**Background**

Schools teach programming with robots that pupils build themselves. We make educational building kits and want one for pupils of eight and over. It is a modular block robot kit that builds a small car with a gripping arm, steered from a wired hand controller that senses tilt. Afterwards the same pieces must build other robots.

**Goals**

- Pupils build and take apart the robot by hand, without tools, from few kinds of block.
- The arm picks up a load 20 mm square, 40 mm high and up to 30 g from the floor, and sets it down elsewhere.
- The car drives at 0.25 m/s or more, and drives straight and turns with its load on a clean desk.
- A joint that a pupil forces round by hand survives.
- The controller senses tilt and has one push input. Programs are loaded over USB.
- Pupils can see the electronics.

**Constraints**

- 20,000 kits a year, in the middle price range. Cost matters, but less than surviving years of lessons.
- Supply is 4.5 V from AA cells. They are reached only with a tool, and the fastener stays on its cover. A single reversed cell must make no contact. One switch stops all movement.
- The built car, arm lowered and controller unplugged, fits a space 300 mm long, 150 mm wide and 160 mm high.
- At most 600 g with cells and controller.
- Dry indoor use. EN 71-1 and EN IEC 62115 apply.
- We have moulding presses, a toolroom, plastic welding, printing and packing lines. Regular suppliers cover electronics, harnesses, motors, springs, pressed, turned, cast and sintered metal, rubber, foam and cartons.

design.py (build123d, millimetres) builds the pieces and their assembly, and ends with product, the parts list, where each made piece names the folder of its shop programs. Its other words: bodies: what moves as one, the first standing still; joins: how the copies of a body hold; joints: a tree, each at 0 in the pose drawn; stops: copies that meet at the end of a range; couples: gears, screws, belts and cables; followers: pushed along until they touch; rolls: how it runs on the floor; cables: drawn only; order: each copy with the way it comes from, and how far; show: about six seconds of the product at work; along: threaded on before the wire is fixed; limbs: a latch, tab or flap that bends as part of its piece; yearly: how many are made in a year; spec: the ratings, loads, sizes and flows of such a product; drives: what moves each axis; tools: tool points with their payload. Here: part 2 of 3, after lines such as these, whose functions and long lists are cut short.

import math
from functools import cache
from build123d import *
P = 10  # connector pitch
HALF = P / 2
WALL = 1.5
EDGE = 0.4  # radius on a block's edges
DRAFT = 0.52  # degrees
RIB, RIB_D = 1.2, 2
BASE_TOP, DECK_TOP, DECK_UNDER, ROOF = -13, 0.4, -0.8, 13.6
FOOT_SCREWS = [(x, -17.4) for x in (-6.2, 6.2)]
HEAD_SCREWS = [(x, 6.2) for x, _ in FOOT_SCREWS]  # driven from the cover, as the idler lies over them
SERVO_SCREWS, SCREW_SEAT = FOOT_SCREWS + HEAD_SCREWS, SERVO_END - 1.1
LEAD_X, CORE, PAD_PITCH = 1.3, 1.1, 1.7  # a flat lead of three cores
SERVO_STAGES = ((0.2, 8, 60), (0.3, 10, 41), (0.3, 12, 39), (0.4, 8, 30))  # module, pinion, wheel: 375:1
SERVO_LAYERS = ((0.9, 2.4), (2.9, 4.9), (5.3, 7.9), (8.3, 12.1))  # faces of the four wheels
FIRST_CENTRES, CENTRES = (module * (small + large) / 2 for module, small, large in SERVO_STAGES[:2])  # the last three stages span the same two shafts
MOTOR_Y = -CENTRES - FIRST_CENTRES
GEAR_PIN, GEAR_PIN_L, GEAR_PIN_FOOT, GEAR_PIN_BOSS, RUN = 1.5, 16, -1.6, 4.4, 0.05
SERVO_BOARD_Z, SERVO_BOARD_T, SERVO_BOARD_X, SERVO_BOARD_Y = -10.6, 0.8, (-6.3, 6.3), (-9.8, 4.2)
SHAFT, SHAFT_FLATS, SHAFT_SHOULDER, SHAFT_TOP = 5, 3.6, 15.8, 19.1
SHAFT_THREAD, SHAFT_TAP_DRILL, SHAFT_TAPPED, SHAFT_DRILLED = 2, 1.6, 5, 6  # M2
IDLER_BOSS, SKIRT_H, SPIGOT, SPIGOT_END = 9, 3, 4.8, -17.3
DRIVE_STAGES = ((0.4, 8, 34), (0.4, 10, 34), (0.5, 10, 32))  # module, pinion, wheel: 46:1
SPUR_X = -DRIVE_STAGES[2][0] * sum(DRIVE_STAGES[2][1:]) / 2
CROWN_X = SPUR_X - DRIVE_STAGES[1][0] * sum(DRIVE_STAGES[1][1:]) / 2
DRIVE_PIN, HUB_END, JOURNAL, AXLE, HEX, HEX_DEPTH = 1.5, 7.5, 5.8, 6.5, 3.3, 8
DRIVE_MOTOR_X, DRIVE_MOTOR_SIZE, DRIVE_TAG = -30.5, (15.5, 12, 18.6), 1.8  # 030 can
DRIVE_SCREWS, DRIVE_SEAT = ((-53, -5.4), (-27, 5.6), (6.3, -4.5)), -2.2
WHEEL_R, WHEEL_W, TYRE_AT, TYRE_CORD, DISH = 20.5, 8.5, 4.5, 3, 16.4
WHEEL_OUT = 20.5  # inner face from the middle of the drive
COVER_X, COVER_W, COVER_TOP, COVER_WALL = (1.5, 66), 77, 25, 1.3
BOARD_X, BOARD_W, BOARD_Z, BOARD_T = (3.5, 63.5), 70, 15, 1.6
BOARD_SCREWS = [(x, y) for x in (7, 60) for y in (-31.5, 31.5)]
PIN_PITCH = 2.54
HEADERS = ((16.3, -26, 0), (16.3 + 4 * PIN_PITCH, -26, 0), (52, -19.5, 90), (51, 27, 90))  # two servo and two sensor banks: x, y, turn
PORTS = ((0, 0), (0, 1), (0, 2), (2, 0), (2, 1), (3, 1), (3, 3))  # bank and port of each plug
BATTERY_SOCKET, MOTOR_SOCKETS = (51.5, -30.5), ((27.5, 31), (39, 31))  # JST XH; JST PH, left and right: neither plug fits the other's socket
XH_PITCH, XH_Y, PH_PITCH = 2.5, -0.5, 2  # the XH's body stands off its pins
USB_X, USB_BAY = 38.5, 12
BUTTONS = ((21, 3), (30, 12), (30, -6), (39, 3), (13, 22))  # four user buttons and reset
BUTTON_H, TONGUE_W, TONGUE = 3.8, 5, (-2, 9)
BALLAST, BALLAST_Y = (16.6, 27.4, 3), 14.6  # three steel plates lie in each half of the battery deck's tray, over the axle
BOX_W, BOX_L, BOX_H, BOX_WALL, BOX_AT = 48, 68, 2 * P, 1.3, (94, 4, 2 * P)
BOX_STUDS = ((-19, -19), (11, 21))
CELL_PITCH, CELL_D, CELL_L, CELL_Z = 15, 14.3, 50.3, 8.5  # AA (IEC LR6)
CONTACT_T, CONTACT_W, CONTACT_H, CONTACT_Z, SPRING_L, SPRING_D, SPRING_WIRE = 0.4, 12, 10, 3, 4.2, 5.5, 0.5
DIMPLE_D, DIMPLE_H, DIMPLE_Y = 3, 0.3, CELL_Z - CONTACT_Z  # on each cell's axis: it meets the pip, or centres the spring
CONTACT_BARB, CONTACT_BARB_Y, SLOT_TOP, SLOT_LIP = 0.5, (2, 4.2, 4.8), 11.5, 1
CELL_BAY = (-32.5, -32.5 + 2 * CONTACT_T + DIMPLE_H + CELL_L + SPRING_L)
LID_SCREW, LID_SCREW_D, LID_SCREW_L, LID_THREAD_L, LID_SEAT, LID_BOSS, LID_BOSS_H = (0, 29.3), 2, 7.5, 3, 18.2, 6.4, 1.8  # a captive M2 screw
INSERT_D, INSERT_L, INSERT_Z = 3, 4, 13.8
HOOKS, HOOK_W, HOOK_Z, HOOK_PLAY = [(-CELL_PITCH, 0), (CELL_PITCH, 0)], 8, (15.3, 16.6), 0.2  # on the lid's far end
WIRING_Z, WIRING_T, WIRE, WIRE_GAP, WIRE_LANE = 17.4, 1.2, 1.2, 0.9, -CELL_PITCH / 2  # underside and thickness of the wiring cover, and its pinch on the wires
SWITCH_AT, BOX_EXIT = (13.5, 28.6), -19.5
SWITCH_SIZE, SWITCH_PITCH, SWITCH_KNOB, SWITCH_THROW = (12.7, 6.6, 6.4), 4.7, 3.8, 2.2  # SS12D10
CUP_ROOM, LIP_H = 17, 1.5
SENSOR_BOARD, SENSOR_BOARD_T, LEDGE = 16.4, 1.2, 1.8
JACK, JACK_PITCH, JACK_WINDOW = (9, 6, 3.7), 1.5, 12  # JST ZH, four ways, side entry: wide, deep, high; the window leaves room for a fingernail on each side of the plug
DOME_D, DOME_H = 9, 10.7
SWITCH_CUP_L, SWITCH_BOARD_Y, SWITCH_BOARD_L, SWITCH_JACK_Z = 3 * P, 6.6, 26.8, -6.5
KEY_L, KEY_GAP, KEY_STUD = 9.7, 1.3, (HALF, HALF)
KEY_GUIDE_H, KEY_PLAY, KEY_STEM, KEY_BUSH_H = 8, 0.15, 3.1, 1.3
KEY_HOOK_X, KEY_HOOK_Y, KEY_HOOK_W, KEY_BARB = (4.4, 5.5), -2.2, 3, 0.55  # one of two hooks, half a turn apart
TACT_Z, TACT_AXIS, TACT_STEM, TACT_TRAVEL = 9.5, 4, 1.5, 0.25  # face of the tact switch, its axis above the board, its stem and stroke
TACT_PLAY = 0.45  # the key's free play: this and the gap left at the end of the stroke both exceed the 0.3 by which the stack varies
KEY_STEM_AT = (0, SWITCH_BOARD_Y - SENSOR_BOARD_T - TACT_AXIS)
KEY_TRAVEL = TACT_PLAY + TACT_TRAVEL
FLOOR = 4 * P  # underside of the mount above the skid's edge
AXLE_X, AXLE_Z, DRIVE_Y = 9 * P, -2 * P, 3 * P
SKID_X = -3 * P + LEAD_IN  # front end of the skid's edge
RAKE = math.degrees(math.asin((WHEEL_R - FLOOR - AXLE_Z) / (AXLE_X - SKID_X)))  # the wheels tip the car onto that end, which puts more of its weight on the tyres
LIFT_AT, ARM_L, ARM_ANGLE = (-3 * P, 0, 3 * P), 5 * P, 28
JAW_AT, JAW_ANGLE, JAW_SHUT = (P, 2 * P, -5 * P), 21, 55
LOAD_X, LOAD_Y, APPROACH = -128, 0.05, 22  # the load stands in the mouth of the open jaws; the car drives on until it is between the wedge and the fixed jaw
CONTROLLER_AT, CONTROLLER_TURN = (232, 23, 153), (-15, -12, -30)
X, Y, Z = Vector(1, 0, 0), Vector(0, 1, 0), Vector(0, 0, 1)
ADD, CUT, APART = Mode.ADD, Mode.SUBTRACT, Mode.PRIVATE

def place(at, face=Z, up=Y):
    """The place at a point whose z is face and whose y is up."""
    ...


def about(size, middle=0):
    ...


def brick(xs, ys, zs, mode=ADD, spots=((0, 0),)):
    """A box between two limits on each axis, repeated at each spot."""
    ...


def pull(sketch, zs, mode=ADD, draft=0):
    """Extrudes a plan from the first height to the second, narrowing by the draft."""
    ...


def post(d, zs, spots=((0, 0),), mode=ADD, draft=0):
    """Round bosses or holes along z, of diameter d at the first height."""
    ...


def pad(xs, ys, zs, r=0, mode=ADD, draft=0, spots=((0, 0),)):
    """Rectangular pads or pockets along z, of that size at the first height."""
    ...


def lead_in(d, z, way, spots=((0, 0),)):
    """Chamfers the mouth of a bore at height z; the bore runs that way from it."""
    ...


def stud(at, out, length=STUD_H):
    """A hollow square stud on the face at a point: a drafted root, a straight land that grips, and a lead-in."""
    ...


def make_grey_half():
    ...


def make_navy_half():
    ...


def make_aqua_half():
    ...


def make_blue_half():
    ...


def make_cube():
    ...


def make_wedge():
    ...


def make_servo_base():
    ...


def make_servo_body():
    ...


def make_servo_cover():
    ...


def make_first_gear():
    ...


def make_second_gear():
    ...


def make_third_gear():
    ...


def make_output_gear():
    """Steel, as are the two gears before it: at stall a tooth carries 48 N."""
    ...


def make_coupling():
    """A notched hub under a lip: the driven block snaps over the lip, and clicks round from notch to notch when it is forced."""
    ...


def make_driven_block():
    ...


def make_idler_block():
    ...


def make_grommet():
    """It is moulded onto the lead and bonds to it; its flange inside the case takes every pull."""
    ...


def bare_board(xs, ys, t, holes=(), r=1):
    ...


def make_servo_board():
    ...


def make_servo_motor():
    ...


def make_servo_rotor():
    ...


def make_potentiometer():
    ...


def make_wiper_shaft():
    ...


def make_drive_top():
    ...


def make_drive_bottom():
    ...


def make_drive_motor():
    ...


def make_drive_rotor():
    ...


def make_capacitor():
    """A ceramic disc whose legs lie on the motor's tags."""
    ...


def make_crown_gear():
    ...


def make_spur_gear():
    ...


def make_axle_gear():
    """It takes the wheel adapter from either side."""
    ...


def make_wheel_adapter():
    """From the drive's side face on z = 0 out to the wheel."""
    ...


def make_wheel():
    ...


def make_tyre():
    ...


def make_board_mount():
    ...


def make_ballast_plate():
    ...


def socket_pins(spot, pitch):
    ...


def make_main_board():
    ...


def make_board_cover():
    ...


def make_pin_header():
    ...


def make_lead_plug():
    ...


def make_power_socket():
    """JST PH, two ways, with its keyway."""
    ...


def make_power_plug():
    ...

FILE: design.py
def make_battery_socket():
    """JST XH, two ways, with its keyway."""
    with BuildPart() as housing:
        brick(about(7.4), about(5.75, XH_Y), (0, 7))
        brick(about(5.8), about(4.1, XH_Y), (2, 7), CUT)
        brick(about(1.6), (XH_Y, 3), (3, 7), CUT)
        brick(about(0.64), about(0.64), (-3, 0), spots=socket_pins((0, 0), XH_PITCH))
    return housing.part


def make_battery_plug():
    """Its flange stands above the cover."""
    with BuildPart() as plug:
        brick(about(5.82), about(4.12, XH_Y), (2, 7))
        brick(about(7.3), about(4.8, XH_Y), (7, 9.8))
        brick(about(1.4), (XH_Y, 2.2), (3.5, 7))
        post(1.7, (9.8, 6.8), socket_pins((0, 0), XH_PITCH), CUT)
    return plug.part


def make_usb_socket():
    """USB mini-B, its mouth on y = 0."""
    with BuildPart() as usb:
        brick(about(7.7), (0, 9.2), (0, 3.9))
        with BuildSketch(Plane.XZ):
            Polygon((-2.8, 0.4), (2.8, 0.4), (2.8, 1.6), (3.45, 2.2), (3.45, 3.5), (-3.45, 3.5), (-3.45, 2.2), (-2.8, 1.6), align=None)
        extrude(amount=-6, mode=CUT)
        brick(about(4.8), (0.8, 6), (1.9, 2.9))
    return usb.part


# ---------------------------------------------------------------- battery box
BOX_TOP = BOX_H - BOX_WALL
HOOK_WINDOW = (about(HOOK_W + 0.6), (-BOX_L / 2, CELL_BAY[0]), (HOOK_Z[0] - 0.3, HOOK_Z[1] + HOOK_PLAY))


def contact_slots():
    """T-shaped ribs make a slot for each edge of a contact plate. Their lips stand before the dimples by less than a cell's pip, so that a reversed cell makes no contact."""
    zs, wall = (BOX_WALL, SLOT_TOP), BOX_W / 2 - BOX_WALL / 2
    slot = CONTACT_W / 2 + CONTACT_BARB - 0.1  # the barbs bite into the ribs
    for y, way in zip(CELL_BAY, (1, -1)):
        back, lip, face = y - way * 0.5, y + way * (CONTACT_T + 0.03), y + way * (CONTACT_T + 0.95)
        for reach, ys, heights in ((slot, (back, face - way * 0.2), zs), (CONTACT_W / 2 - SLOT_LIP, (lip, face), zs), (CONTACT_W / 2 - SLOT_LIP + 0.2, (back, face - way * 0.2), (BOX_WALL, CONTACT_Z))):
            for xs in (about(CELL_PITCH - 2 * reach, -way * CELL_PITCH / 2), (CELL_PITCH + reach, wall), (-wall, -CELL_PITCH - reach)):
                pad(xs, ys, heights, draft=DRAFT)


def make_battery_box():
    inner, end, slope = BOX_W / 2 - BOX_WALL, BOX_L / 2 - BOX_WALL, (BOX_TOP - BOX_WALL) * math.tan(math.radians(DRAFT))
    seat, post_top, partition = WIRING_Z - SWITCH_SIZE[2] - 0.05, BOX_TOP - LID_BOSS_H, (CELL_BAY[1] - 0.1, CELL_BAY[1] + 1.7)
    with BuildPart() as box:
        pad(about(BOX_W), about(BOX_L), (BOX_TOP, 0), 1.6, draft=DRAFT)
        fillet(box.edges().group_by(Axis.Z)[0], 1)
        pad(about(2 * inner), (CELL_BAY[0] - slope, CELL_BAY[1] + slope), (BOX_TOP, BOX_WALL), mode=CUT, draft=DRAFT)
        pad(about(2 * inner), (CELL_BAY[1] + 1.3, end), (BOX_TOP, BOX_WALL), mode=CUT, draft=DRAFT)
        brick(about(2 * inner), (partition[0], end), (WIRING_Z, BOX_TOP), CUT)  # takes the wiring cover
        brick(about(2 * inner), about(RIB), (BOX_WALL, BOX_WALL + 3), spots=[(0, -20), (0, 10)])  # cradles
        with Locations(*[(k * CELL_PITCH, -HALF, CELL_Z + 0.1) for k in (-1, 0, 1)]):
            Cylinder(CELL_D / 2 + 0.12, 4 * P, rotation=(90, 0, 0), mode=CUT)
        contact_slots()
        brick(*HOOK_WINDOW, CUT, HOOKS)
        # the post of the lid's screw: the insert lies deep enough for the thread to back out of it
        post(2 * INSERT_D + 0.2, (BOX_WALL, post_top), [LID_SCREW], draft=DRAFT)
        pad(about(3.4), (LID_SCREW[1], end + 0.5), (BOX_WALL, post_top), draft=DRAFT)
        post(INSERT_D + 0.5, (post_top, INSERT_Z), [LID_SCREW], CUT, DRAFT)
        post(INSERT_D, (INSERT_Z, INSERT_Z - INSERT_L), [LID_SCREW], CUT)
        post(INSERT_D - 0.4, (INSERT_Z - INSERT_L, BOX_WALL + 1), [LID_SCREW], CUT, DRAFT)
        # four pillars take the switch's corners, and the wiring cover keeps it down
        corners = [(SWITCH_AT[0] + x * (SWITCH_SIZE[0] / 2 + 0.1), SWITCH_AT[1] + y * SWITCH_SIZE[1] / 2) for x in (1, -1) for y in (1, -1)]
        pad(about(2.6), about(2.4), (BOX_WALL, seat + 2.5), draft=DRAFT, spots=corners)
        brick(about(SWITCH_SIZE[0] + 0.2), about(SWITCH_SIZE[1] + 0.2), (seat, seat + 2.5), CUT, [SWITCH_AT])
        # the wiring cover pinches the lead on a rib and in the wall
        pad((-inner - 0.5, BOX_EXIT + 3.5), about(1.4, end - 2.5), (BOX_WALL, WIRING_Z), draft=DRAFT)
        brick(about(2 * WIRE + 0.2, BOX_EXIT), (end - 4, BOX_L / 2), (WIRING_Z - WIRE_GAP, BOX_TOP), CUT)
        # the black wire lies on the floor between two cells, clipped into the cradles; it and the fuse's leg pass slots in the partition
        brick(about(WIRE, WIRE_LANE), (-21, 11), (BOX_WALL, BOX_WALL + 3), CUT)
        pad(about(2.2), partition, (WIRING_Z, BOX_WALL), 0, CUT, DRAFT, [(WIRE_LANE, 0), (CELL_PITCH, 0)])
        add([stud((x, y, 0), -Z) for x, y in BOX_STUDS])
    return box.part


def make_wiring_cover():
    """It is welded over the switch and the wires, and stays when the lid comes off."""
    zs, end = (WIRING_Z, WIRING_Z + WIRING_T), BOX_L / 2 - BOX_WALL - 0.05
    with BuildPart() as cover:
        pad(about(BOX_W - 2 * BOX_WALL - 0.1), (CELL_BAY[1] + 0.1, end), zs, 0.5)
        brick(about(2 * WIRE + 0.1, BOX_EXIT), (end, BOX_L / 2), zs)
        post(LID_BOSS + 0.6, zs, [LID_SCREW], CUT)
        brick(about(LID_BOSS + 0.6), (LID_SCREW[1], end), zs, CUT)
        knob_window(zs)
    return cover.part


def knob_window(zs):
    brick(about(SWITCH_KNOB + SWITCH_THROW + 0.8), about(SWITCH_KNOB + 0.8), zs, CUT, [SWITCH_AT])


def make_battery_lid():
    """It hooks into the far wall, swings down, and is screwed at the switch's end."""
    under, leg = BOX_TOP, (CELL_BAY[0] + 0.1, CELL_BAY[0] + 0.1 + BOX_WALL)
    with BuildPart() as lid:
        pad(about(BOX_W), about(BOX_L), (under, BOX_H), 1.6)
        fillet(lid.edges().group_by(Axis.Z)[-1], 1)
        brick(about(1), (-28, 21), (under - 2.5, under), spots=[(way * (BOX_W / 2 - BOX_WALL - 0.6), 0) for way in (1, -1)])
        brick(about(RIB), (-28, 21), (CELL_Z + CELL_D / 2 + 0.35, under), spots=[(k * CELL_PITCH, 0) for k in (-1, 0, 1)])  # keep the cells down and stiffen the lid
        brick(about(HOOK_W), leg, (HOOK_Z[1], under), spots=HOOKS)
        brick(about(HOOK_W), (0.2 - BOX_L / 2, leg[1]), HOOK_Z, spots=HOOKS)
        post(LID_BOSS, (under, under - LID_BOSS_H), [LID_SCREW])
        post(2 * LID_SCREW_D + 0.4, (BOX_H, LID_SEAT), [LID_SCREW], CUT)
        post(LID_SCREW_D, (LID_SEAT, under - LID_BOSS_H), [LID_SCREW], CUT)  # tapped M2: the screw's thread passes it once, and then keeps the screw on the lid
        knob_window((under, BOX_H))
    return lid.part


CONTACT_R, CONTACT_HOLE, CONTACT_HOLE_Y = 0.2, 1.2, 1.7
END_DIMPLES, LINK_DIMPLES = [(0, DIMPLE_Y)], [(x, DIMPLE_Y) for x in about(CELL_PITCH)]


def contact_outline(width):
    """A plate with a barb on each edge."""
    foot, crest, back = CONTACT_BARB_Y
    side = [(width / 2 + out, y) for out, y in ((0, 0), (0, foot), (CONTACT_BARB, crest), (CONTACT_BARB, back), (0, back), (0, CONTACT_H))]
    return side + [(-x, y) for x, y in side[::-1]]


def contact_plate(width, dimples):
    with BuildSketch(mode=APART) as plan:
        Polygon(*contact_outline(width), align=None)
        fillet(plan.vertices(), CONTACT_R)
    pull(plan.sketch, (0, CONTACT_T))
    for face, mode in ((CONTACT_T, ADD), (0, CUT)):
        post(DIMPLE_D + 2 * DIMPLE_H, (face, face + DIMPLE_H), dimples, mode, 45)


def make_link_contact():
    with BuildPart() as contact:
        contact_plate(CELL_PITCH + CONTACT_W, LINK_DIMPLES)
    return contact.part


def make_end_contact():
    with BuildPart() as contact:
        contact_plate(CONTACT_W, END_DIMPLES)
        post(CONTACT_HOLE, (0, CONTACT_T), [(0, CONTACT_HOLE_Y)], CUT)
    return contact.part


def make_battery_fuse():
    """A disc under the switch: one leg ends in the plus contact's hole, the other stands beside the switch's first pin."""
    x, y = SWITCH_AT
    with BuildPart() as fuse:
        post(7, (1.6, 4.6), [SWITCH_AT])
        brick(about(0.8, CELL_PITCH), (CELL_BAY[1] - CONTACT_T, y - 2), about(0.8, CONTACT_Z + CONTACT_HOLE_Y))
        brick((x - SWITCH_PITCH + 0.68, x - SWITCH_PITCH + 1.48), about(0.8, y), (3, 7))
    return fuse.part


def make_cell_spring():
    with BuildPart() as spring:
        post(SPRING_D, (0, SPRING_L))
        post(SPRING_D - 2 * SPRING_WIRE, (0, SPRING_L), mode=CUT)
    return spring.part


def make_cell():
    with BuildPart() as cell:
        post(CELL_D, (0, CELL_L - 1.2))
        chamfer(cell.edges().filter_by(GeomType.CIRCLE), 0.4)
        post(5.1, (CELL_L - 1.2, CELL_L))
    return cell.part


def make_slide_switch():
    with BuildPart() as switch:
        brick(about(SWITCH_SIZE[0]), about(SWITCH_SIZE[1]), (-SWITCH_SIZE[2], 0))
        brick(about(SWITCH_KNOB + 3 + SWITCH_THROW), about(SWITCH_KNOB + 0.9), (-2.5, -0.4), CUT)
        brick(about(SWITCH_KNOB + 0.2 + SWITCH_THROW), about(SWITCH_KNOB + 0.1), (-0.4, 0), CUT)
        brick(about(1.3), about(0.8), (-SWITCH_SIZE[2] - 6, -SWITCH_SIZE[2]), spots=[(k * SWITCH_PITCH, 0) for k in (-1, 0, 1)])
    return switch.part


def make_switch_knob():
    with BuildPart() as knob:
        brick(about(SWITCH_KNOB + 3), about(SWITCH_KNOB + 0.8), (-2.48, -0.42))
        brick(about(SWITCH_KNOB), about(SWITCH_KNOB), (-0.42, 4))
    return knob.part


# ---------------------------------------------------------------- sensor blocks
def cup(length):
    """A clear cup with a stud on its floor; with its lid it is that long."""
    mouth = length / 2 - WALL
    with BuildPart(mode=APART) as shell:
        pad(about(2 * P), about(2 * P), (mouth, -length / 2), 0.8, draft=DRAFT)
        pad(about(CUP_ROOM), about(CUP_ROOM), (mouth, WALL - length / 2), mode=CUT, draft=DRAFT)
        add(stud((HALF, -HALF, -length / 2), -Z))
    return shell.part


def make_sensor_cup():
    with BuildPart() as shell:
        add(cup(2 * P))
        pad(about(RIB), about(2.4), (WALL - P, LEDGE), draft=DRAFT, spots=[(x, y * 7.8) for x in (-HALF, HALF) for y in (1, -1)])  # ledges for the board
        brick((CUP_ROOM / 2 - 0.5, P), about(JACK_WINDOW), (LEDGE + SENSOR_BOARD_T, P), CUT)
    return shell.part


def lid_with_lip(top):
    """A flat lid that its lip locates in the cup. It is welded on by ultrasound, and drawn with its weld ridge melted down."""
    pad(about(2 * P), about(2 * P), (top - WALL, top), 0.8)
    brick(about(CUP_ROOM - 0.1), about(CUP_ROOM - 0.1), (top - WALL - LIP_H, top - WALL))
    brick(about(CUP_ROOM - 2.4), about(CUP_ROOM - 2.4), (top - WALL - LIP_H, top - WALL), CUT)


def board_pegs():
    post(2, (P - WALL, LEDGE + SENSOR_BOARD_T + 0.05), [(-HALF, -6.8), (-HALF, 6.8)], draft=DRAFT)


def make_sensor_lid():
    with BuildPart() as lid:
        lid_with_lip(P)
        board_pegs()
    return lid.part


def make_lamp_lid():
    with BuildPart() as lid:
        lid_with_lip(P)
        board_pegs()
        with BuildSketch(Plane.XZ) as section:
            Polygon((0, P), (P - 0.5, P), (DOME_D / 2, P + 1.5), (DOME_D / 2 - 0.2, P + DOME_H), (0, P + DOME_H), align=None)
            fillet(section.vertices().group_by(Axis.Y)[-1].sort_by(Axis.X)[-1], 1.4)
        revolve(axis=Axis.Z)
        post(DOME_D - 2.4, (P - WALL, P + DOME_H - 1.3), mode=CUT, draft=1)
    return lid.part


LED_LEGS = [(0, -PIN_PITCH / 2), (0, PIN_PITCH / 2)]


def make_lamp_board():
    return bare_board(about(SENSOR_BOARD), about(SENSOR_BOARD), SENSOR_BOARD_T, [(0.9, LED_LEGS)])


def make_tilt_board():
    return bare_board(about(SENSOR_BOARD), about(SENSOR_BOARD), SENSOR_BOARD_T)


def make_led():
    """It stands on its legs, from the board's top face."""
    with BuildPart() as led:
        post(5, (7, 15.6))
        fillet(led.edges().group_by(Axis.Z)[-1], 2.4)
        post(5.8, (7, 8))
        brick(about(0.5), about(0.5), (-2.2, 7), spots=LED_LEGS)
    return led.part


def make_sensor_socket():
    """Its mouth is on x = 0 and faces +x."""
    with BuildPart() as housing:
        brick((-JACK[1], 0), about(JACK[0]), (0, JACK[2]))
        brick((-3.5, 0), about(7), (0.5, JACK[2] - 0.5), CUT)
        brick((-3.5, 0), about(1), (JACK[2] - 0.5, JACK[2]), CUT)
    return housing.part


def make_sensor_plug():
    with BuildPart() as plug:
        brick((-3.5, 0), about(7.02), (0.49, JACK[2] - 0.49))
        brick((0, 2.2), about(7.6), (0.3, JACK[2] - 0.3))
        brick((-3, 0), about(0.8), (JACK[2] - 0.5, JACK[2]))
        brick((0.2, 2.2), about(1.2), about(1.4, JACK[2] / 2), CUT, [(0, (pin - 1.5) * JACK_PITCH) for pin in range(4)])
    return plug.part


def board_slot(zs):
    """Two bars that take an end of the switch board."""
    brick(about(12), (SWITCH_BOARD_Y - SENSOR_BOARD_T - 1.25, SWITCH_BOARD_Y - SENSOR_BOARD_T - 0.05), zs)
    brick(about(12), (SWITCH_BOARD_Y + 0.05, CUP_ROOM / 2 - 0.05), zs)


def make_switch_cup():
    floor, under = WALL - SWITCH_CUP_L / 2, SWITCH_BOARD_Y - SENSOR_BOARD_T
    with BuildPart() as shell:
        add(cup(SWITCH_CUP_L))
        board_slot((floor, floor + 2))
        brick((CUP_ROOM / 2 - 0.5, P), (under - JACK[2], under), about(JACK_WINDOW, SWITCH_JACK_Z), CUT)
    return shell.part


def make_switch_lid():
    top = SWITCH_CUP_L / 2
    with BuildPart() as lid:
        pad(about(2 * P), about(2 * P), (top - WALL, top), 0.8)
        brick(about(CUP_ROOM - 0.1), about(CUP_ROOM - 0.1), (top - WALL - LIP_H, top - WALL))
        brick(about(CUP_ROOM - 2.4), (1.2 - CUP_ROOM / 2, SWITCH_BOARD_Y - SENSOR_BOARD_T - 1.25), (top - WALL - LIP_H, top - WALL), CUT)
        brick(about(CUP_ROOM + 1), (SWITCH_BOARD_Y - SENSOR_BOARD_T - 0.05, SWITCH_BOARD_Y + 0.05), (top - WALL - LIP_H, top - WALL), CUT)
        # a collar guides the key's skirt, and a bush its stem; the welding horn bears on the rim round the collar
        pad(about(CUP_ROOM - KEY_PLAY), about(CUP_ROOM - KEY_PLAY), (top, top + KEY_GUIDE_H), 0.5, draft=DRAFT)
        pad(about(CUP_ROOM - 2.4), about(CUP_ROOM - 2.4), (top + KEY_GUIDE_H, top), mode=CUT, draft=DRAFT)
        post(KEY_STEM + 2.2, (top - WALL, top - WALL - KEY_BUSH_H), [KEY_STEM_AT])
        post(KEY_STEM, (top - WALL - KEY_BUSH_H, top), [KEY_STEM_AT], CUT)
        lead_in(KEY_STEM, top, -1, [KEY_STEM_AT])
        with PolarLocations(0, 2), Locations((sum(KEY_HOOK_X) / 2 - 0.25, KEY_HOOK_Y, top - WALL / 2)):
            Box(KEY_HOOK_X[1] - KEY_HOOK_X[0] + 0.9, KEY_HOOK_W + 0.4, WALL, mode=CUT)
    return lid.part


@cache
def key_windows():
    """Over each hook's barb the key is open, so that the mould can form it."""
    window = pad((KEY_HOOK_X[1], KEY_HOOK_X[1] + 1.6), about(KEY_HOOK_W + 0.6, KEY_HOOK_Y), (SWITCH_CUP_L / 2 + KEY_GAP + KEY_L, SWITCH_CUP_L / 2 - WALL - 0.02), mode=APART, draft=DRAFT)
    return [window, Rot(0, 0, 180) * window]


def make_switch_key():
    """It snaps into the lid from outside, after the lid has been welded."""
    rim, catch = SWITCH_CUP_L / 2 + KEY_GAP, SWITCH_CUP_L / 2 - WALL
    top, roof = rim + KEY_L, rim + KEY_L - WALL
    with BuildPart(mode=APART) as hook:
        pad((KEY_HOOK_X[0], KEY_HOOK_X[1] + KEY_BARB + 0.2), about(KEY_HOOK_W, KEY_HOOK_Y), (roof, catch - 1.6), draft=DRAFT)
        chamfer(hook.edges().group_by(Axis.Z)[0].sort_by(Axis.X)[-1], 0.7, 1.2, reference=hook.faces().sort_by(Axis.Z)[0])
    with BuildPart() as key:
        pad(about(2 * P), about(2 * P), (rim, top), 0.8, draft=DRAFT)
        fillet(key.edges().group_by(Axis.Z)[-1], EDGE)
        pad(about(CUP_ROOM), about(CUP_ROOM), (rim, roof), mode=CUT, draft=DRAFT)
        post(KEY_STEM + 0.08, (roof, TACT_Z + TACT_STEM + TACT_PLAY), [KEY_STEM_AT], draft=DRAFT)
        with PolarLocations(0, 2):
            add(hook.part)
        add(key_windows(), mode=CUT)
        add(stud((*KEY_STUD, top), Z))
    return key.part


TACT_LEGS = [(x, TACT_Z - 2.5) for x in (-2.25, 2.25)] + [(x, TACT_Z - 5) for x in (-3.5, 3.5)]  # two contacts, two feet of its bracket


def make_switch_board():
    return bare_board(about(SENSOR_BOARD), about(SWITCH_BOARD_L), SENSOR_BOARD_T, [(1.2, TACT_LEGS)])


def make_tact_switch():
    """Right-angled, 6 x 6; it stands on z = 0 and faces +y."""
    with BuildPart() as switch:
        brick(about(7.4), (TACT_Z - 5.5, TACT_Z), (0, 7))
        brick(about(6.6), (TACT_Z - 5.5, TACT_Z - 3.7), (0, 7), CUT)
        with Locations((0, TACT_Z - (1 + TACT_TRAVEL) / 2, TACT_AXIS)):
            Cylinder(1.8, 1 + TACT_TRAVEL, rotation=(90, 0, 0), mode=CUT)
        post(1, (0, -2.2), TACT_LEGS)
    return switch.part


def make_tact_stem():
    with BuildPart() as stem:
        with Locations((0, TACT_Z + (TACT_STEM - 1) / 2, TACT_AXIS)):
            Cylinder(1.75, TACT_STEM + 1, rotation=(90, 0, 0))
    return stem.part


# ---------------------------------------------------------------- standard parts
def make_screw(d, length):
    """Pan-head screw for plastics, with a cross recess."""
    with BuildPart() as screw:
        with BuildSketch(Plane.XZ):
            Polygon((0, -length), (0.1 * d, -length), (d / 2, 0.8 * d - length), (d / 2, 0), (0.95 * d, 0), (0.95 * d, 0.48 * d), (0.65 * d, 0.83 * d), (0, 0.83 * d), align=None)
        revolve(axis=Axis.Z)
        brick(about(d), about(d / 4), (0.4 * d, d), CUT)
        brick(about(d / 4), about(d), (0.4 * d, d), CUT)
    return screw.part


def make_machine_screw(d, length, thread=None):
    """ISO 7045 pan head. Where the thread is shorter than the screw, the rest is necked to below its root."""
    neck = [(0.7 * d / 2, thread - length), (0.7 * d / 2, 0)] if thread else []
    with BuildPart() as screw:
        with BuildSketch(Plane.XZ):
            Polygon((0, -length), (0.38 * d, -length), (d / 2, 0.12 * d - length), (d / 2, (thread or length) - length), *neck, (d, 0), (d, 0.36 * d), (0.6 * d, 0.8 * d), (0, 0.8 * d), align=None)
        revolve(axis=Axis.Z)
        brick(about(d), about(d / 4), (0.3 * d, d), CUT)
        brick(about(d / 4), about(d), (0.3 * d, d), CUT)
    return screw.part


def make_insert():
    with BuildPart() as insert:
        post(INSERT_D, (-INSERT_L, 0))
        post(LID_SCREW_D, (-INSERT_L, 0), mode=CUT)
    return insert.part


def make_pin(d, length):
    with BuildPart() as pin:
        post(d, (0, length))
        chamfer(pin.edges().filter_by(GeomType.CIRCLE), d / 10)
    return pin.part


def make_washer():
    with BuildPart() as washer:
        post(6, (0, 0.5))
        post(2.7, (0, 0.5), mode=CUT)
    return washer.part


# ---------------------------------------------------------------- places
CHASSIS = Pos(SKID_X, 0, 0) * Rot(0, -RAKE, 0) * Pos(-SKID_X, 0, FLOOR)
ARM = CHASSIS * Pos(LIFT_AT) * Rot(0, ARM_ANGLE + RAKE, 0)
HAND = ARM * Pos(-ARM_L, 0, 0)
JAW = HAND * Pos(JAW_AT) * Rot(-JAW_ANGLE, 0, 0)
CONTROLLER = CHASSIS * Pos(CONTROLLER_AT) * Rot(CONTROLLER_TURN)
SERVOS = [CHASSIS * place(LIFT_AT, Y, Z), HAND * place((0, 0, 0), -Y, -X), HAND * place(JAW_AT, X, -Z)]  # lift, wrist, jaw
OUTPUT_ANGLES = [ARM_ANGLE + RAKE - 90, 90, -JAW_ANGLE]  # from mid travel
OUTPUTS = [servo * Rot(0, 0, angle) for servo, angle in zip(SERVOS, OUTPUT_ANGLES)]
SERVO_AXES = (MOTOR_Y, -CENTRES, 0, -CENTRES, 0)  # y of the motor and of the four gears
DRIVES = [CHASSIS * Pos(AXLE_X, side * DRIVE_Y, AXLE_Z) for side in (-1, 1)]  # left, right
DRIVE_MOTORS = [drive * place((DRIVE_MOTOR_X, 0, 0), X, Z) for drive in DRIVES]
ADAPTERS = [drive * place((0, side * P, 0), Y * side, Z * -side) for drive, side in zip(DRIVES, (-1, 1))]
BOARD_TOP = CHASSIS * Pos(0, 0, BOARD_Z + BOARD_T)
BANKS = [BOARD_TOP * Pos(x, y) * Rot(0, 0, turn) for x, y, turn in HEADERS]
PLUGS = [BANKS[bank] * Pos((port - 1.5) * PIN_PITCH, 0, 2.5) for bank, port in PORTS]
POWER = [BOARD_TOP * Pos(spot) for spot in (BATTERY_SOCKET, *MOTOR_SOCKETS)]
BOX = CHASSIS * Pos(BOX_AT)
BOX_SWITCH = BOX * Pos(*SWITCH_AT, WIRING_Z - 0.05)
CELL_SEATS = [BOX * place((k * CELL_PITCH, CELL_BAY[0] + CONTACT_T if k else CELL_BAY[1] - CONTACT_T, CELL_Z), Y if k else -Y, Z) for k in (-1, 0, 1)]
LAMP = CHASSIS * Pos(90, 0, 60)
TILT = CONTROLLER * place((-10, 0, -10), -X, -Z)
PUSH = CONTROLLER * place((5, 0, 20), -X, Z)
PUSH_BOARD = PUSH * place((0, SWITCH_BOARD_Y, 0), -Y, Z)
PUSH_PARTS = PUSH_BOARD * Pos(0, 0, SENSOR_BOARD_T)
JACKS = [block * Pos(SENSOR_BOARD / 2, 0, LEDGE + SENSOR_BOARD_T) for block in (LAMP, TILT)] + [PUSH_PARTS * Pos(SENSOR_BOARD / 2, SWITCH_JACK_Z, 0)]


def meshed(angle, stage, toward):
    """The angle of a stage's pinion, which lies in that direction from its wheel."""
    _, small, large = stage
    return toward + 180 + 180 / small - (angle - toward) * large / small


def servo_gears(k):
    """The place in each servo of its rotor (0) or of a compound gear (1 to 3), with the teeth in mesh."""
    for servo, angle in zip(SERVOS, OUTPUT_ANGLES):
        for stage in range(3, k - 1, -1):
            angle = meshed(angle, SERVO_STAGES[stage], math.copysign(90, SERVO_AXES[stage] - SERVO_AXES[stage + 1]))
        yield servo * Pos(0, SERVO_AXES[k], 0 if k else DECK_UNDER) * Rot(0, 0, angle % 360)


SPUR_ANGLE = meshed(0, DRIVE_STAGES[2], 180)
CROWN_ANGLE = meshed(SPUR_ANGLE, DRIVE_STAGES[1], 180)
ROTOR_ANGLE = (180 - CROWN_ANGLE * DRIVE_STAGES[0][2]) / DRIVE_STAGES[0][1]


def drive_gears(x, angle=0, y=0):
    return [drive * place((x, y, 0), Y, -Z) * Rot(0, 0, angle % 360) for drive in DRIVES]


def contact(x, end):
    return BOX * place((x, CELL_BAY[end], CONTACT_Z), -Y if end else Y, Z)


if __name__ == "__main__":
    aqua, blue, navy, grey, cube, wedge = make_aqua_half(), make_blue_half(), make_navy_half(), make_grey_half(), make_cube(), make_wedge()
    driven, idler, washer, screw_22, sensor_cup = make_driven_block(), make_idler_block(), make_washer(), make_screw(2.2, 6.5), make_sensor_cup()

    def copies(places, piece):
        return [spot * piece for spot in places]

    assembly = Compound(children=[
        CHASSIS * make_board_mount(),  # Board mount-1
        *copies([CHASSIS * Pos(AXLE_X, side * BALLAST_Y, P + k * BALLAST[2]) for side in (-1, 1) for k in range(3)], make_ballast_plate()),  # Ballast plate
        CHASSIS * Pos(0, 0, BOARD_Z) * make_main_board(),  # Main board-1
        *copies([BOARD_TOP * Pos(spot) for spot in BOARD_SCREWS], screw_22),  # Board screw
        CHASSIS * make_board_cover(),  # Board cover-1
        *copies(BANKS, make_pin_header()),  # Pin header
        *copies(PLUGS, make_lead_plug()),  # Lead plug
        POWER[0] * make_battery_socket(),  # Battery socket-1
        POWER[0] * make_battery_plug(),  # Battery plug-1
        *copies(POWER[1:], make_power_socket()),  # Power socket
        *copies(POWER[1:], make_power_plug()),  # Power plug
        BOARD_TOP * Pos(USB_X, -BOARD_W / 2) * make_usb_socket(),  # USB socket-1
        # nose and skid
        CHASSIS * place((-10, -20, 5), Z, Y) * aqua,  # Aqua half block-1
        CHASSIS * place((-10, 0, 5), Z, X) * aqua,  # Aqua half block-2
        CHASSIS * place((-30, 0, 5), Z, X) * aqua,  # Aqua half block-3
        CHASSIS * place((-10, 20, 5), -Z, X) * aqua,  # Aqua half block-4
        CHASSIS * place((-10, 0, 15), -Z, X) * grey,  # Grey half block-1
        CHASSIS * place((0, -20, -5), Z, X) * navy,  # Navy half block-1
        CHASSIS * place((0, 20, -5), Z, Y) * navy,  # Navy half block-2
        CHASSIS * place((-20, 0, -10), Z, -Y) * cube,  # White cube-1
        CHASSIS * place((-20, 0, -30), -Z, Y) * wedge,  # Skid wedge-1
        # drives
        *copies([CHASSIS * place((x, y, -5), Z, up) for y in (-DRIVE_Y, DRIVE_Y) for x, up in ((40, X), (90, Y))], navy),  # Navy half block
        *copies(DRIVES, make_drive_top()),  # Drive top
        *copies(DRIVES, make_drive_bottom()),  # Drive bottom
        *copies([drive * place((x, y, DRIVE_SEAT), -Z) for drive in DRIVES for x, y in DRIVE_SCREWS], make_screw(1.7, 8)),  # Drive screw
        *copies(DRIVE_MOTORS, make_drive_motor()),  # Drive motor
        *copies([motor * Rot(0, 0, ROTOR_ANGLE % 360) for motor in DRIVE_MOTORS], make_drive_rotor()),  # Drive motor rotor

        *copies([motor * Pos(0, 0, -DRIVE_MOTOR_SIZE[2]) for motor in DRIVE_MOTORS], make_capacitor()),  # Noise capacitor
        *copies(drive_gears(CROWN_X, y=-9) + drive_gears(SPUR_X, y=-9), make_pin(DRIVE_PIN, 18)),  # Drive pin
        *copies(drive_gears(CROWN_X, CROWN_ANGLE), make_crown_gear()),  # Crown gear
        *copies(drive_gears(SPUR_X, SPUR_ANGLE), make_spur_gear()),  # Spur gear
        *copies(drive_gears(0), make_axle_gear()),  # Axle gear
        *copies(ADAPTERS, make_wheel_adapter()),  # Wheel adapter
        *copies([adapter * Pos(0, 0, WHEEL_OUT - P) for adapter in ADAPTERS], make_wheel()),  # Wheel
        *copies([adapter * Pos(0, 0, WHEEL_OUT - P + TYRE_AT) for adapter in ADAPTERS], make_tyre()),  # Tyre
        # battery
        BOX * make_battery_box(),  # Battery box-1
        BOX * make_battery_lid(),  # Battery lid-1
        BOX * make_wiring_cover(),  # Wiring cover-1
        BOX * Pos(*LID_SCREW, INSERT_Z) * make_insert(),  # Lid insert-1
        BOX * Pos(*LID_SCREW, LID_SEAT) * make_machine_screw(LID_SCREW_D, LID_SCREW_L, LID_THREAD_L),  # Lid screw-1
        *copies([contact(CELL_PITCH / 2, 0), contact(-CELL_PITCH / 2, 1)], make_link_contact()),  # Link contact
        *copies([contact(-CELL_PITCH, 0), contact(CELL_PITCH, 1)], make_end_contact()),  # End contact
        *copies(CELL_SEATS, make_cell_spring()),  # Cell spring
        *copies([seat * Pos(0, 0, SPRING_L) for seat in CELL_SEATS], make_cell()),  # AA cell
        BOX * make_battery_fuse(),  # Battery fuse-1
        BOX_SWITCH * make_slide_switch(),  # Power switch-1
        BOX_SWITCH * Pos(-SWITCH_THROW / 2, 0, 0) * make_switch_knob(),  # Power switch knob-1
        # tower and cab
        CHASSIS * place((90, -45, 10), Y, Z) * navy,  # Navy half block-7
        CHASSIS * place((90, 45, 10), -Y, Z) * navy,  # Navy half block-8
        CHASSIS * place((90, -45, 30), Y, -Z) * blue,  # Aqua link block-1
        CHASSIS * place((90, 45, 30), -Y, -Z) * blue,  # Aqua link block-2
        CHASSIS * place((90, -35, 30), -Y, Z) * aqua,  # Aqua half block-5
        CHASSIS * place((90, -40, 45), Z, X) * grey,  # Grey half block-2
        CHASSIS * place((90, 40, 45), Z, -X) * grey,  # Grey half block-3
        *copies([CHASSIS * place((90, y, 45)) for y in (-20, 0, 20)], blue),  # Blue half block
        CHASSIS * place((70, 0, 45), Z, X) * aqua,  # Aqua half block-6
        CHASSIS * place((70, 0, 60), Z, X) * wedge,  # Cab wedge-1
        LAMP * sensor_cup,  # Lamp cup-1
        LAMP * make_lamp_lid(),  # Lamp lid-1
        LAMP * Pos(0, 0, LEDGE) * make_lamp_board(),  # Lamp board-1
        LAMP * Pos(0, 0, LEDGE + SENSOR_BOARD_T) * make_led(),  # LED-1
        # three servos
        *copies(SERVOS, make_servo_base()),  # Servo base
        *copies(SERVOS, make_servo_body()),  # Servo body
        *copies(SERVOS, make_servo_cover()),  # Servo cover
        *copies([servo * place((x, y, -SCREW_SEAT), -Z) for servo in SERVOS for x, y in FOOT_SCREWS], make_screw(1.4, 20)),  # Case screw
        *copies([servo * Pos(x, y, SCREW_SEAT) for servo in SERVOS for x, y in HEAD_SCREWS], make_screw(1.4, 30)),  # Long case screw
        *copies([servo * Pos(LEAD_X, 0, BASE_TOP) for servo in SERVOS], make_grommet()),  # Lead grommet
        *copies([servo * Pos(0, 0, SERVO_BOARD_Z) for servo in SERVOS], make_servo_board()),  # Servo board
        *copies([servo * Pos(0, SERVO_AXES[0], DECK_UNDER) for servo in SERVOS], make_servo_motor()),  # Servo motor
        *copies(servo_gears(0), make_servo_rotor()),  # Servo motor rotor
        *copies(SERVOS, make_potentiometer()),  # Potentiometer
        *copies(OUTPUTS, make_wiper_shaft()),  # Potentiometer shaft
        *copies([servo * Pos(0, -CENTRES, GEAR_PIN_FOOT) for servo in SERVOS], make_pin(GEAR_PIN, GEAR_PIN_L)),  # Gear pin
        *copies(servo_gears(1), make_first_gear()),  # First gear
        *copies(servo_gears(2), make_second_gear()),  # Second gear
        *copies(servo_gears(3), make_third_gear()),  # Third gear
        *copies(OUTPUTS, make_output_gear()),  # Output gear
        *copies(OUTPUTS, make_coupling()),  # Slip coupling
        *copies([output * Pos(0, 0, 2 * P) for output in OUTPUTS], make_machine_screw(SHAFT_THREAD, 5)),  # Coupling screw
        *copies([servo * Pos(0, 0, SPIGOT_END) for servo in SERVOS], washer),  # Retaining washer
        *copies([servo * Pos(0, 0, SPIGOT_END + 0.5) for servo in SERVOS], screw_22),  # Retaining screw
        *copies([ARM * place((0, 25, 0), Y, -X), HAND * place((0, -25, 0), -Y, -Z), JAW * place((25, 0, 0), X, Y)], driven),  # Driven block
        *copies([ARM * place((0, -25, 0), -Y, -X), HAND * place((0, 25, 0), Y, -Z), JAW * place((-25, 0, 0), -X, Y)], idler),  # Idler block
        # upper arm
        ARM * place((-20, -25, 0), -Y, X) * aqua,  # Aqua half block-7
        ARM * place((-20, 25, 0), Y, X) * aqua,  # Aqua half block-8
        *copies([ARM * place((-25, y, 0), -X, -Y) for y in (-10, 10)], blue),  # Blue half block
        # hand and fixed jaw
        HAND * place((0, -25, -20), -Y, Z) * aqua,  # Aqua half block-9
        HAND * place((0, 25, -20), Y, Z) * aqua,  # Aqua half block-10
        *copies([HAND * place((0, y, -25), -Z, -Y) for y in (-10, 10)], blue),  # Blue half block
        *copies([HAND * place((0, -15, z), -Y, Z) for z in (-40, -60)], blue),  # Blue half block
        HAND * place((0, -15, -80), -Y, X) * aqua,  # Aqua half block-11
        HAND * place((20, -15, -80), -Y, -X) * aqua,  # Aqua half block-12
        HAND * place((20, -10, -45), Z, -X) * aqua,  # Aqua half block-13
        HAND * place((20, -10, -35), -Z, X) * aqua,  # Aqua half block-14
        HAND * place((35, -10, -40), -X, Y) * navy,  # Navy half block-9
        HAND * place((35, -10, -60), -X, Z) * aqua,  # Aqua half block-15
        # moving jaw
        JAW * place((-25, 20, 0), -X, -Y) * aqua,  # Aqua half block-16
        JAW * place((25, 20, 0), X, -Y) * aqua,  # Aqua half block-17
        *copies([JAW * place((x, 25, 0), Y, -X) for x in (-10, 10)], blue),  # Blue half block
        JAW * place((-25, 20, -20), -X, Z) * aqua,  # Aqua half block-18
        JAW * place((0, 30, -20), -Z, -Y) * wedge,  # Jaw wedge-1
        # hand controller
        CONTROLLER * place((10, 0, 5), Z, -X) * aqua,  # Aqua half block-19
        CONTROLLER * place((30, 0, 5), Z, -X) * aqua,  # Aqua half block-20
        CONTROLLER * place((25, 0, -10), -X, Z) * aqua,  # Aqua half block-21
        CONTROLLER * place((30, 0, 20), Z, -X) * wedge,  # Clear wedge-1
        CONTROLLER * place((10, 0, -10), X, Z) * cube,  # Clear cube-1
        TILT * sensor_cup,  # Tilt cup-1
        TILT * make_sensor_lid(),  # Tilt lid-1
        TILT * Pos(0, 0, LEDGE) * make_tilt_board(),  # Tilt board-1
        PUSH * make_switch_cup(),  # Switch cup-1
        PUSH * make_switch_lid(),  # Switch lid-1
        PUSH * make_switch_key(),  # Switch key-1
        PUSH_BOARD * make_switch_board(),  # Switch board-1
        PUSH_PARTS * make_tact_switch(),  # Tact switch-1
        PUSH_PARTS * make_tact_stem(),  # Tact switch stem-1
        *copies(JACKS, make_sensor_socket()),  # Sensor socket
        *copies(JACKS, make_sensor_plug()),  # Sensor plug
        # the load
        place((LOAD_X, LOAD_Y, P), Z, Y) * cube,  # Load cube-1
        place((LOAD_X, LOAD_Y, 3 * P), -Z, Y) * cube,  # Load cube-2
    ])


# ---------------------------------------------------------------- product
def point(frame, at=(0, 0, 0)):
    return [round(v, 3) for v in (frame * Pos(at)).position]


def heading(frame, way):
    return [round(v, 6) for v in (frame * Pos(way)).position - frame.position]


def named(piece, *numbers):
    return [f"{piece}-{n}" for n in numbers]


def each(n, *pieces):
    return [f"{piece}-{n}" for piece in pieces]


AQUA, BLUE, NAVY, GREY = (lambda n, colour=colour: f"{colour} half block-{n}" for colour in ("Aqua", "Blue", "Navy", "Grey"))
SERVO_JOINTS, SIDES = ("lift", "wrist", "jaw"), ("left", "right")
SERVO_CARRIERS, SERVO_LINKS = ("chassis", "upper arm", "hand"), ("upper arm", "hand", "moving jaw")
SERVO_TRAIN = (("rotor", "Servo motor rotor"), ("first gear", "First gear"), ("second gear", "Second gear"), ("third gear", "Third gear"), ("", "Output gear"))
DRIVE_TRAIN = (("rotor", "Drive motor rotor"), ("crown gear", "Crown gear"), ("spur gear", "Spur gear"), ("wheel", "Axle gear"))
SERVO_RANGES = ([-ARM_ANGLE, 130], [0, 180], [JAW_ANGLE - JAW_SHUT, JAW_ANGLE])  # each servo has 180 degrees; the lift ends before the plugs, the jaw before its lead
SERVO_WAYS = (heading(CHASSIS, Y), heading(HAND, Y), heading(HAND, X))


def servo_fixed(n):
    return each(n, "Servo base", "Servo body", "Servo cover", "Lead grommet", "Servo board", "Servo motor", "Potentiometer", "Gear pin") + each(2 * n - 1, "Case screw", "Long case screw") + each(2 * n, "Case screw", "Long case screw")


def servo_turning(n):
    return each(n, "Potentiometer shaft", "Output gear", "Slip coupling", "Coupling screw", "Retaining washer", "Retaining screw", "Driven block", "Idler block")


def made(folder, material, finish):
    return {"folder": folder, "material": material, "finish": finish}


def bought(name, finish, grams, material="PA6"):
    return {"bought": name, "finish": finish, "material": material, "grams": grams}


CASE_GREY, DRIVE_GREY, BLACK, WHITE = "#aba8a7 plastic", "#77736f plastic", "#161616 plastic", "#f1eae6 plastic"
SERVO_MOTOR, DRIVE_MOTOR = "brushed DC motor M10 4.5 V 0.6 A with 8-tooth brass pinion", "brushed DC motor 030 4.5 V 0.8 A with 8-tooth brass pinion"
POTENTIOMETER, SLIDE_SWITCH, TACT_SWITCH = "servo potentiometer 5 kOhm linear with 2 mm stainless shaft", "slide switch SS12D10 3 A", "tact switch 6 x 6 right-angled 12 V 50 mA"
pieces = {
    "Aqua half block": made("aqua_half", "ABS", "#8ccbc6 plastic"),
    "Aqua link block": made("blue_half", "ABS", "#8ccbc6 plastic"),
    "Blue half block": made("blue_half", "ABS", "#3b8fd9 plastic"),
    "Navy half block": made("navy_half", "ABS", "#2a2a80 plastic"),
    "Grey half block": made("grey_half", "ABS", "#bab7b6 plastic"),
    "White cube": made("cube", "ABS", WHITE),
    "Load cube": made("cube", "ABS", WHITE),
    "Clear cube": made("cube", "ABS", "clear"),
    "Skid wedge": made("wedge", "ABS", "#3d3e40 plastic"),
    "Jaw wedge": made("wedge", "ABS", "#3d3e40 plastic"),
    "Cab wedge": made("wedge", "ABS", "#b4ecef clear plastic"),
    "Clear wedge": made("wedge", "ABS", "clear"),
    "Board mount": made("board_mount", "ABS", "#969494 plastic"),
    "Ballast plate": made("ballast_plate", "steel DC01", "zinc steel"),
    "Board cover": made("board_cover", "PC", "clear"),
    "Main board": made("main_board", "FR4", "#1f2f66 plastic"),
    "Servo base": made("servo_base", "ABS", "clear"),
    "Servo body": made("servo_body", "ABS", "clear"),
    "Servo cover": made("servo_cover", "ABS", CASE_GREY),
    "Driven block": made("driven_block", "acetal (POM)", CASE_GREY),
    "Idler block": made("idler_block", "ABS", CASE_GREY),
    "First gear": made("first_gear", "PA6", "white plastic"),
    "Second gear": made("second_gear", "alloy steel 42CrMo4", "steel"),
    "Third gear": made("third_gear", "alloy steel 42CrMo4", "steel"),
    "Output gear": made("output_gear", "alloy steel 42CrMo4", "steel") | {"threads": [{"male": False, "d": SHAFT_THREAD, "pitch": 0.4, "from": [0, 0, SHAFT_TOP], "to": [0, 0, SHAFT_TOP - SHAFT_TAPPED]}]},
    "Slip coupling": made("coupling", "PA6-GF30", "white plastic"),
    "Lead grommet": made("grommet", "TPE", "black rubber"),
    "Servo board": made("servo_board", "FR4", "green plastic"),
    "Drive top": made("drive_top", "ABS", DRIVE_GREY),
    "Drive bottom": made("drive_bottom", "ABS", DRIVE_GREY),
    "Crown gear": made("crown_gear", "acetal (POM)", "white plastic"),
    "Spur gear": made("spur_gear", "PA6", "white plastic"),
    "Axle gear": made("axle_gear", "acetal (POM)", "white plastic"),
    "Wheel adapter": made("wheel_adapter", "PA6-GF30", DRIVE_GREY),
    "Wheel": made("wheel", "ABS", BLACK),
    "Battery box": made("battery_box", "ABS", BLACK),
    "Battery lid": made("battery_lid", "ABS", BLACK) | {"threads": [{"male": False, "d": LID_SCREW_D, "pitch": 0.4, "from": [*LID_SCREW, LID_SEAT], "to": [*LID_SCREW, BOX_TOP - LID_BOSS_H]}]},
    "Wiring cover": made("wiring_cover", "ABS", BLACK),
    "Link contact": made("link_contact", "phosphor bronze", "nickel"),
    "End contact": made("end_contact", "phosphor bronze", "nickel"),
    "Cell spring": made("cell_spring", "spring steel", "nickel"),
    "Lamp cup": made("sensor_cup", "PC", "#f4f8fa clear plastic"),
    "Lamp lid": made("lamp_lid", "PC", "#f4f8fa clear plastic"),
    "Lamp board": made("lamp_board", "FR4", "white plastic"),
    "Tilt cup": made("sensor_cup", "PC", "clear"),
    "Tilt lid": made("sensor_lid", "PC", "clear"),
    "Tilt board": made("tilt_board", "FR4", "#1f2f66 plastic"),
    "Switch cup": made("switch_cup", "PC", "clear"),
    "Switch lid": made("switch_lid", "PC", "clear"),
    "Switch key": made("switch_key", "PC", "clear"),
    "Switch board": made("switch_board", "FR4", "#1f2f66 plastic"),
    "Servo motor": bought(SERVO_MOTOR, "zinc steel", 3.8, "steel DC01"),
    "Servo motor rotor": bought(SERVO_MOTOR, "brass", 0.16, "brass C360"),
    "Drive motor": bought(DRIVE_MOTOR, "zinc steel", 10.5, "steel DC01"),
    "Drive motor rotor": bought(DRIVE_MOTOR, "brass", 0.5, "brass C360"),
    "Potentiometer": bought(POTENTIOMETER, BLACK, 0.7),
    "Potentiometer shaft": bought(POTENTIOMETER, "steel", 0.45, "stainless steel 303"),
    "Battery fuse": bought("resettable fuse 2 A 16 V", "#d8a32a plastic", 0.5),
    "Power switch": bought(SLIDE_SWITCH, "zinc steel", 1.5),
    "Power switch knob": bought(SLIDE_SWITCH, BLACK, 0.2),
    "Tact switch": bought(TACT_SWITCH, BLACK, 0.4),
    "Tact switch stem": bought(TACT_SWITCH, "#2b4f9a plastic", 0.05),
    "Noise capacitor": bought("ceramic disc capacitor 100 nF 50 V", "#c98a3c paint", 0.1, "brass C260"),
    "LED": bought("white LED 5 mm 3 V 20 mA on long legs", "clear", 0.3),
    "Pin header": bought("pin header 3 x 4, 2.54 mm, 3 A", BLACK, 0.8, "brass C260"),
    "Lead plug": bought("crimp plug, three ways, 2.54 mm, 3 A", BLACK, 0.4),
    "Battery socket": bought("JST XH header B2B-XH-A 3 A", "white plastic", 0.3, "brass C260"),
    "Battery plug": bought("JST XH plug XHP-2 3 A", "white plastic", 0.3),
    "Power socket": bought("JST PH header B2B-PH-K 2 A", "white plastic", 0.2, "brass C260"),
    "Power plug": bought("JST PH plug PHR-2 2 A", "white plastic", 0.2),
    "USB socket": bought("USB mini-B socket", "nickel", 0.8, "brass C260"),
    "Sensor socket": bought("JST ZH header S4B-ZR-SM4A-TF 1 A", "white plastic", 0.2, "brass C260"),
    "Sensor plug": bought("JST ZH plug ZHR-4 1 A", "white plastic", 0.2),
    "Gear pin": bought("hardened dowel pin ISO 8734 1.5 x 16", "steel", 0.22, "bearing steel 100Cr6"),
    "AA cell": {"bought": "CELL AA", "grams": 23},
    "Tyre": {"bought": "ORING 33x3", "finish": "black rubber"},  # drawn as it sits, stretched by 6%
    "Drive pin": {"bought": "ISO2338 1.5x18"},
    "Retaining washer": {"bought": "ISO7089 M2.5"},
    "Case screw": {"bought": "TAPPING 1.4x20"},
    "Long case screw": {"bought": "TAPPING 1.4x30"},
    "Coupling screw": {"bought": "ISO7045 M2x5"},
    "Drive screw": {"bought": "TAPPING 1.7x8"},
    "Board screw": {"bought": "TAPPING 2.2x6.5"},
    "Lid screw": bought("captive pan head screw M2 x 7.5, necked", "zinc steel", 0.2, "cold-heading steel C10C")
    | {"threads": [{"male": True, "d": LID_SCREW_D, "pitch": 0.4, "from": [0, 0, LID_THREAD_L - LID_SCREW_L], "to": [0, 0, -LID_SCREW_L]}]},
    "Lid insert": {"bought": "INSERT M2x4"},
    "Retaining screw": {"bought": "TAPPING 2.2x6.5"},
}

bodies = {
    "chassis": ["Board mount-1"],
    "upper arm": servo_turning(1) + [AQUA(7), AQUA(8), BLUE(4), BLUE(5)] + servo_fixed(2),
    "hand": servo_turning(2) + [*map(AQUA, range(9, 16)), *map(BLUE, range(6, 10)), NAVY(9)] + servo_fixed(3),
    "moving jaw": servo_turning(3) + [*map(AQUA, range(16, 19)), BLUE(10), BLUE(11), "Jaw wedge-1"],
    "load": named("Load cube", 1, 2),
    "switch knob": ["Power switch knob-1"],
    "controller": [*map(AQUA, (19, 20, 21)), "Sensor socket-2", "Sensor socket-3", "Sensor plug-2", "Sensor plug-3"]
    + each(1, "Clear wedge", "Clear cube", "Tilt cup", "Tilt lid", "Tilt board", "Switch cup", "Switch lid", "Switch board", "Tact switch"),
    "key": ["Switch key-1"],
    "tact stem": ["Tact switch stem-1"],
}
joints, couples, drives = [], [], []
for n, (joint, carrier, link, servo, way, limits) in enumerate(zip(SERVO_JOINTS, SERVO_CARRIERS, SERVO_LINKS, SERVOS, SERVO_WAYS, SERVO_RANGES), 1):
    joints.append({"name": joint, "type": "hinge", "on": carrier, "moves": link, "at": point(servo), "axis": way, "range": limits})
    drives.append({"joint": joint, "by": each(n, "Servo motor", "Servo motor rotor"), "rated": 0.14, "peak": 0.29, "speed": 300})  # 1.07 mN m stalled, through gears of 72%; rated at half
    for k in (3, 2, 1, 0):
        (name, piece), (next_name, next_piece), (_, small, large) = SERVO_TRAIN[k], SERVO_TRAIN[k + 1], SERVO_STAGES[k]
        bodies[f"{joint} {name}"] = each(n, piece)
        joints.append({"name": f"{joint} {name}", "type": "hinge", "on": carrier, "moves": f"{joint} {name}", "at": point(servo, (0, SERVO_AXES[k], SERVO_LAYERS[k][0])), "axis": way})
        couples.append({"follows": f"{joint} {name}", "drive": f"{joint} {next_name}".strip(), "ratio": -large / small, "between": each(n, piece, next_piece)})
for n, (side, drive) in enumerate(zip(SIDES, DRIVES), 1):
    bodies[f"{side} wheel"] = each(n, "Axle gear", "Wheel adapter", "Wheel", "Tyre")
    joints.append({"name": f"{side} wheel", "type": "hinge", "on": "chassis", "moves": f"{side} wheel", "at": point(drive), "axis": [0, 1, 0]})
    drives.append({"joint": f"{side} wheel", "by": each(n, "Drive motor", "Drive motor rotor"), "rated": 0.025, "peak": 0.07, "speed": 840})
    for k, x in ((2, SPUR_X), (1, CROWN_X), (0, DRIVE_MOTOR_X)):
        (name, piece), (next_name, next_piece), (_, small, large) = DRIVE_TRAIN[k], DRIVE_TRAIN[k + 1], DRIVE_STAGES[k]
        bodies[f"{side} {name}"] = each(n, piece)
        joints.append({"name": f"{side} {name}", "type": "hinge", "on": "chassis", "moves": f"{side} {name}", "at": point(drive, (x, 0, 0)), "axis": heading(drive, Y if k else X)})
        couples.append({"follows": f"{side} {name}", "drive": f"{side} {next_name}", "ratio": -large / small, "between": each(n, piece, next_piece)})
joints += [
    {"name": "power", "type": "slide", "on": "chassis", "moves": "switch knob", "at": point(BOX_SWITCH), "axis": heading(BOX, X), "range": [0, SWITCH_THROW], "holds_by": ["Power switch-1", "Power switch knob-1"]},  # on at 0
    {"name": "load", "type": "slide", "on": "hand", "moves": "load", "at": [LOAD_X, LOAD_Y, 2 * P], "axis": [-1, 0, 0], "range": [-APPROACH, 60], "loose": True},  # its way into the open jaws; shut, they hold it by friction
    {"name": "controller", "type": "ball", "on": "chassis", "moves": "controller", "at": point(CONTROLLER), "axis": heading(CONTROLLER, Z), "range": [-20, 20], "slack": True, "holds_by": "hand"},  # it is held in the hand, and only its leads tie it to the car
    {"name": "key", "type": "slide", "on": "controller", "moves": "key", "at": point(PUSH, (0, 0, SWITCH_CUP_L / 2)), "axis": heading(PUSH, -Z), "range": [0, KEY_TRAVEL], "holds_by": "hand"},
    {"name": "tact stem", "type": "slide", "on": "controller", "moves": "tact stem", "at": point(PUSH_PARTS, (0, TACT_Z, TACT_AXIS)), "axis": heading(PUSH, -Z), "range": [0, TACT_TRAVEL]},
]
stops = [
    {"joint": "power", "at": 0, "between": ["Power switch knob-1", "Power switch-1"]},
    {"joint": "power", "at": SWITCH_THROW, "between": ["Power switch knob-1", "Power switch-1"]},
    {"joint": "key", "at": 0, "between": ["Switch key-1", "Switch lid-1"]},
    {"joint": "key", "at": KEY_TRAVEL, "between": ["Switch key-1", "Tact switch stem-1"]},
    {"joint": "tact stem", "at": TACT_TRAVEL, "between": ["Tact switch stem-1", "Tact switch-1"]},
]
limbs = [
    {
        "name": f"button {n}", "of": "Board cover-1", "box": [[x - TONGUE_W / 2 - 0.5, y + TONGUE[0] - 0.5, BOARD_Z + BOARD_T], [x + TONGUE_W / 2 + 0.5, y + TONGUE[1], COVER_TOP + 0.5]],
        "at": point(CHASSIS, (x, y + TONGUE[1], COVER_TOP - COVER_WALL / 2)), "axis": heading(CHASSIS, X), "range": [0, 3],
    }
    for n, (x, y) in enumerate(BUTTONS, 1)
]

joins = []


def put(names, frame=None, way=None, into=(), how="press", travel=25):
    """A step of the order. into: the copies that the step's piece is joined to, or pairs of copies where it is a group."""
    names = [names] if isinstance(names, str) else names
    joins.extend([*((names[0], other) if isinstance(other, str) else other), how] for other in into)
    return {"put": names, "from": heading(frame, way), "travel": travel} if way else {"put": names}


def group(name, *steps):
    return {"group": name, "steps": list(steps)}


def servo_steps(n):
    servo, name = SERVOS[n - 1], SERVO_JOINTS[n - 1]
    one = lambda piece: f"{piece}-{n}"
    return [
        group(f"{name} base", put(one("Servo base")), put(one("Idler block"), servo, -Z), put(one("Retaining washer"), servo, Z), put(one("Retaining screw"), servo, Z)),
        group(
            f"{name} servo",
            put(one("Servo body")),
            put(each(n, "Servo motor", "Servo motor rotor"), servo, -Z, [one("Servo body")]),
            put(each(n, "Potentiometer", "Potentiometer shaft"), servo, -Z, travel=30),
            put(one("Servo board"), servo, -Z, [one("Potentiometer")], "solder"),
            put(one("Lead grommet"), servo, -Z),
            put(one("Gear pin"), servo, Z, [one("Servo body")]),
            *[put(one(gear), servo, Z) for gear in ("First gear", "Second gear", "Third gear")],
            put(one("Output gear"), servo, Z, [one("Potentiometer shaft")], "glue"),
            put(one("Servo cover"), servo, Z),
            put(f"@{name} base", servo, -Z),
            put(named("Case screw", 2 * n - 1, 2 * n), servo, -Z, travel=40),
            put(named("Long case screw", 2 * n - 1, 2 * n), servo, Z, travel=40),
            put(one("Slip coupling"), servo, Z),
            put(one("Coupling screw"), servo, Z),
            put(one("Driven block"), servo, Z, [one("Slip coupling")], "snap"),
        ),
    ]
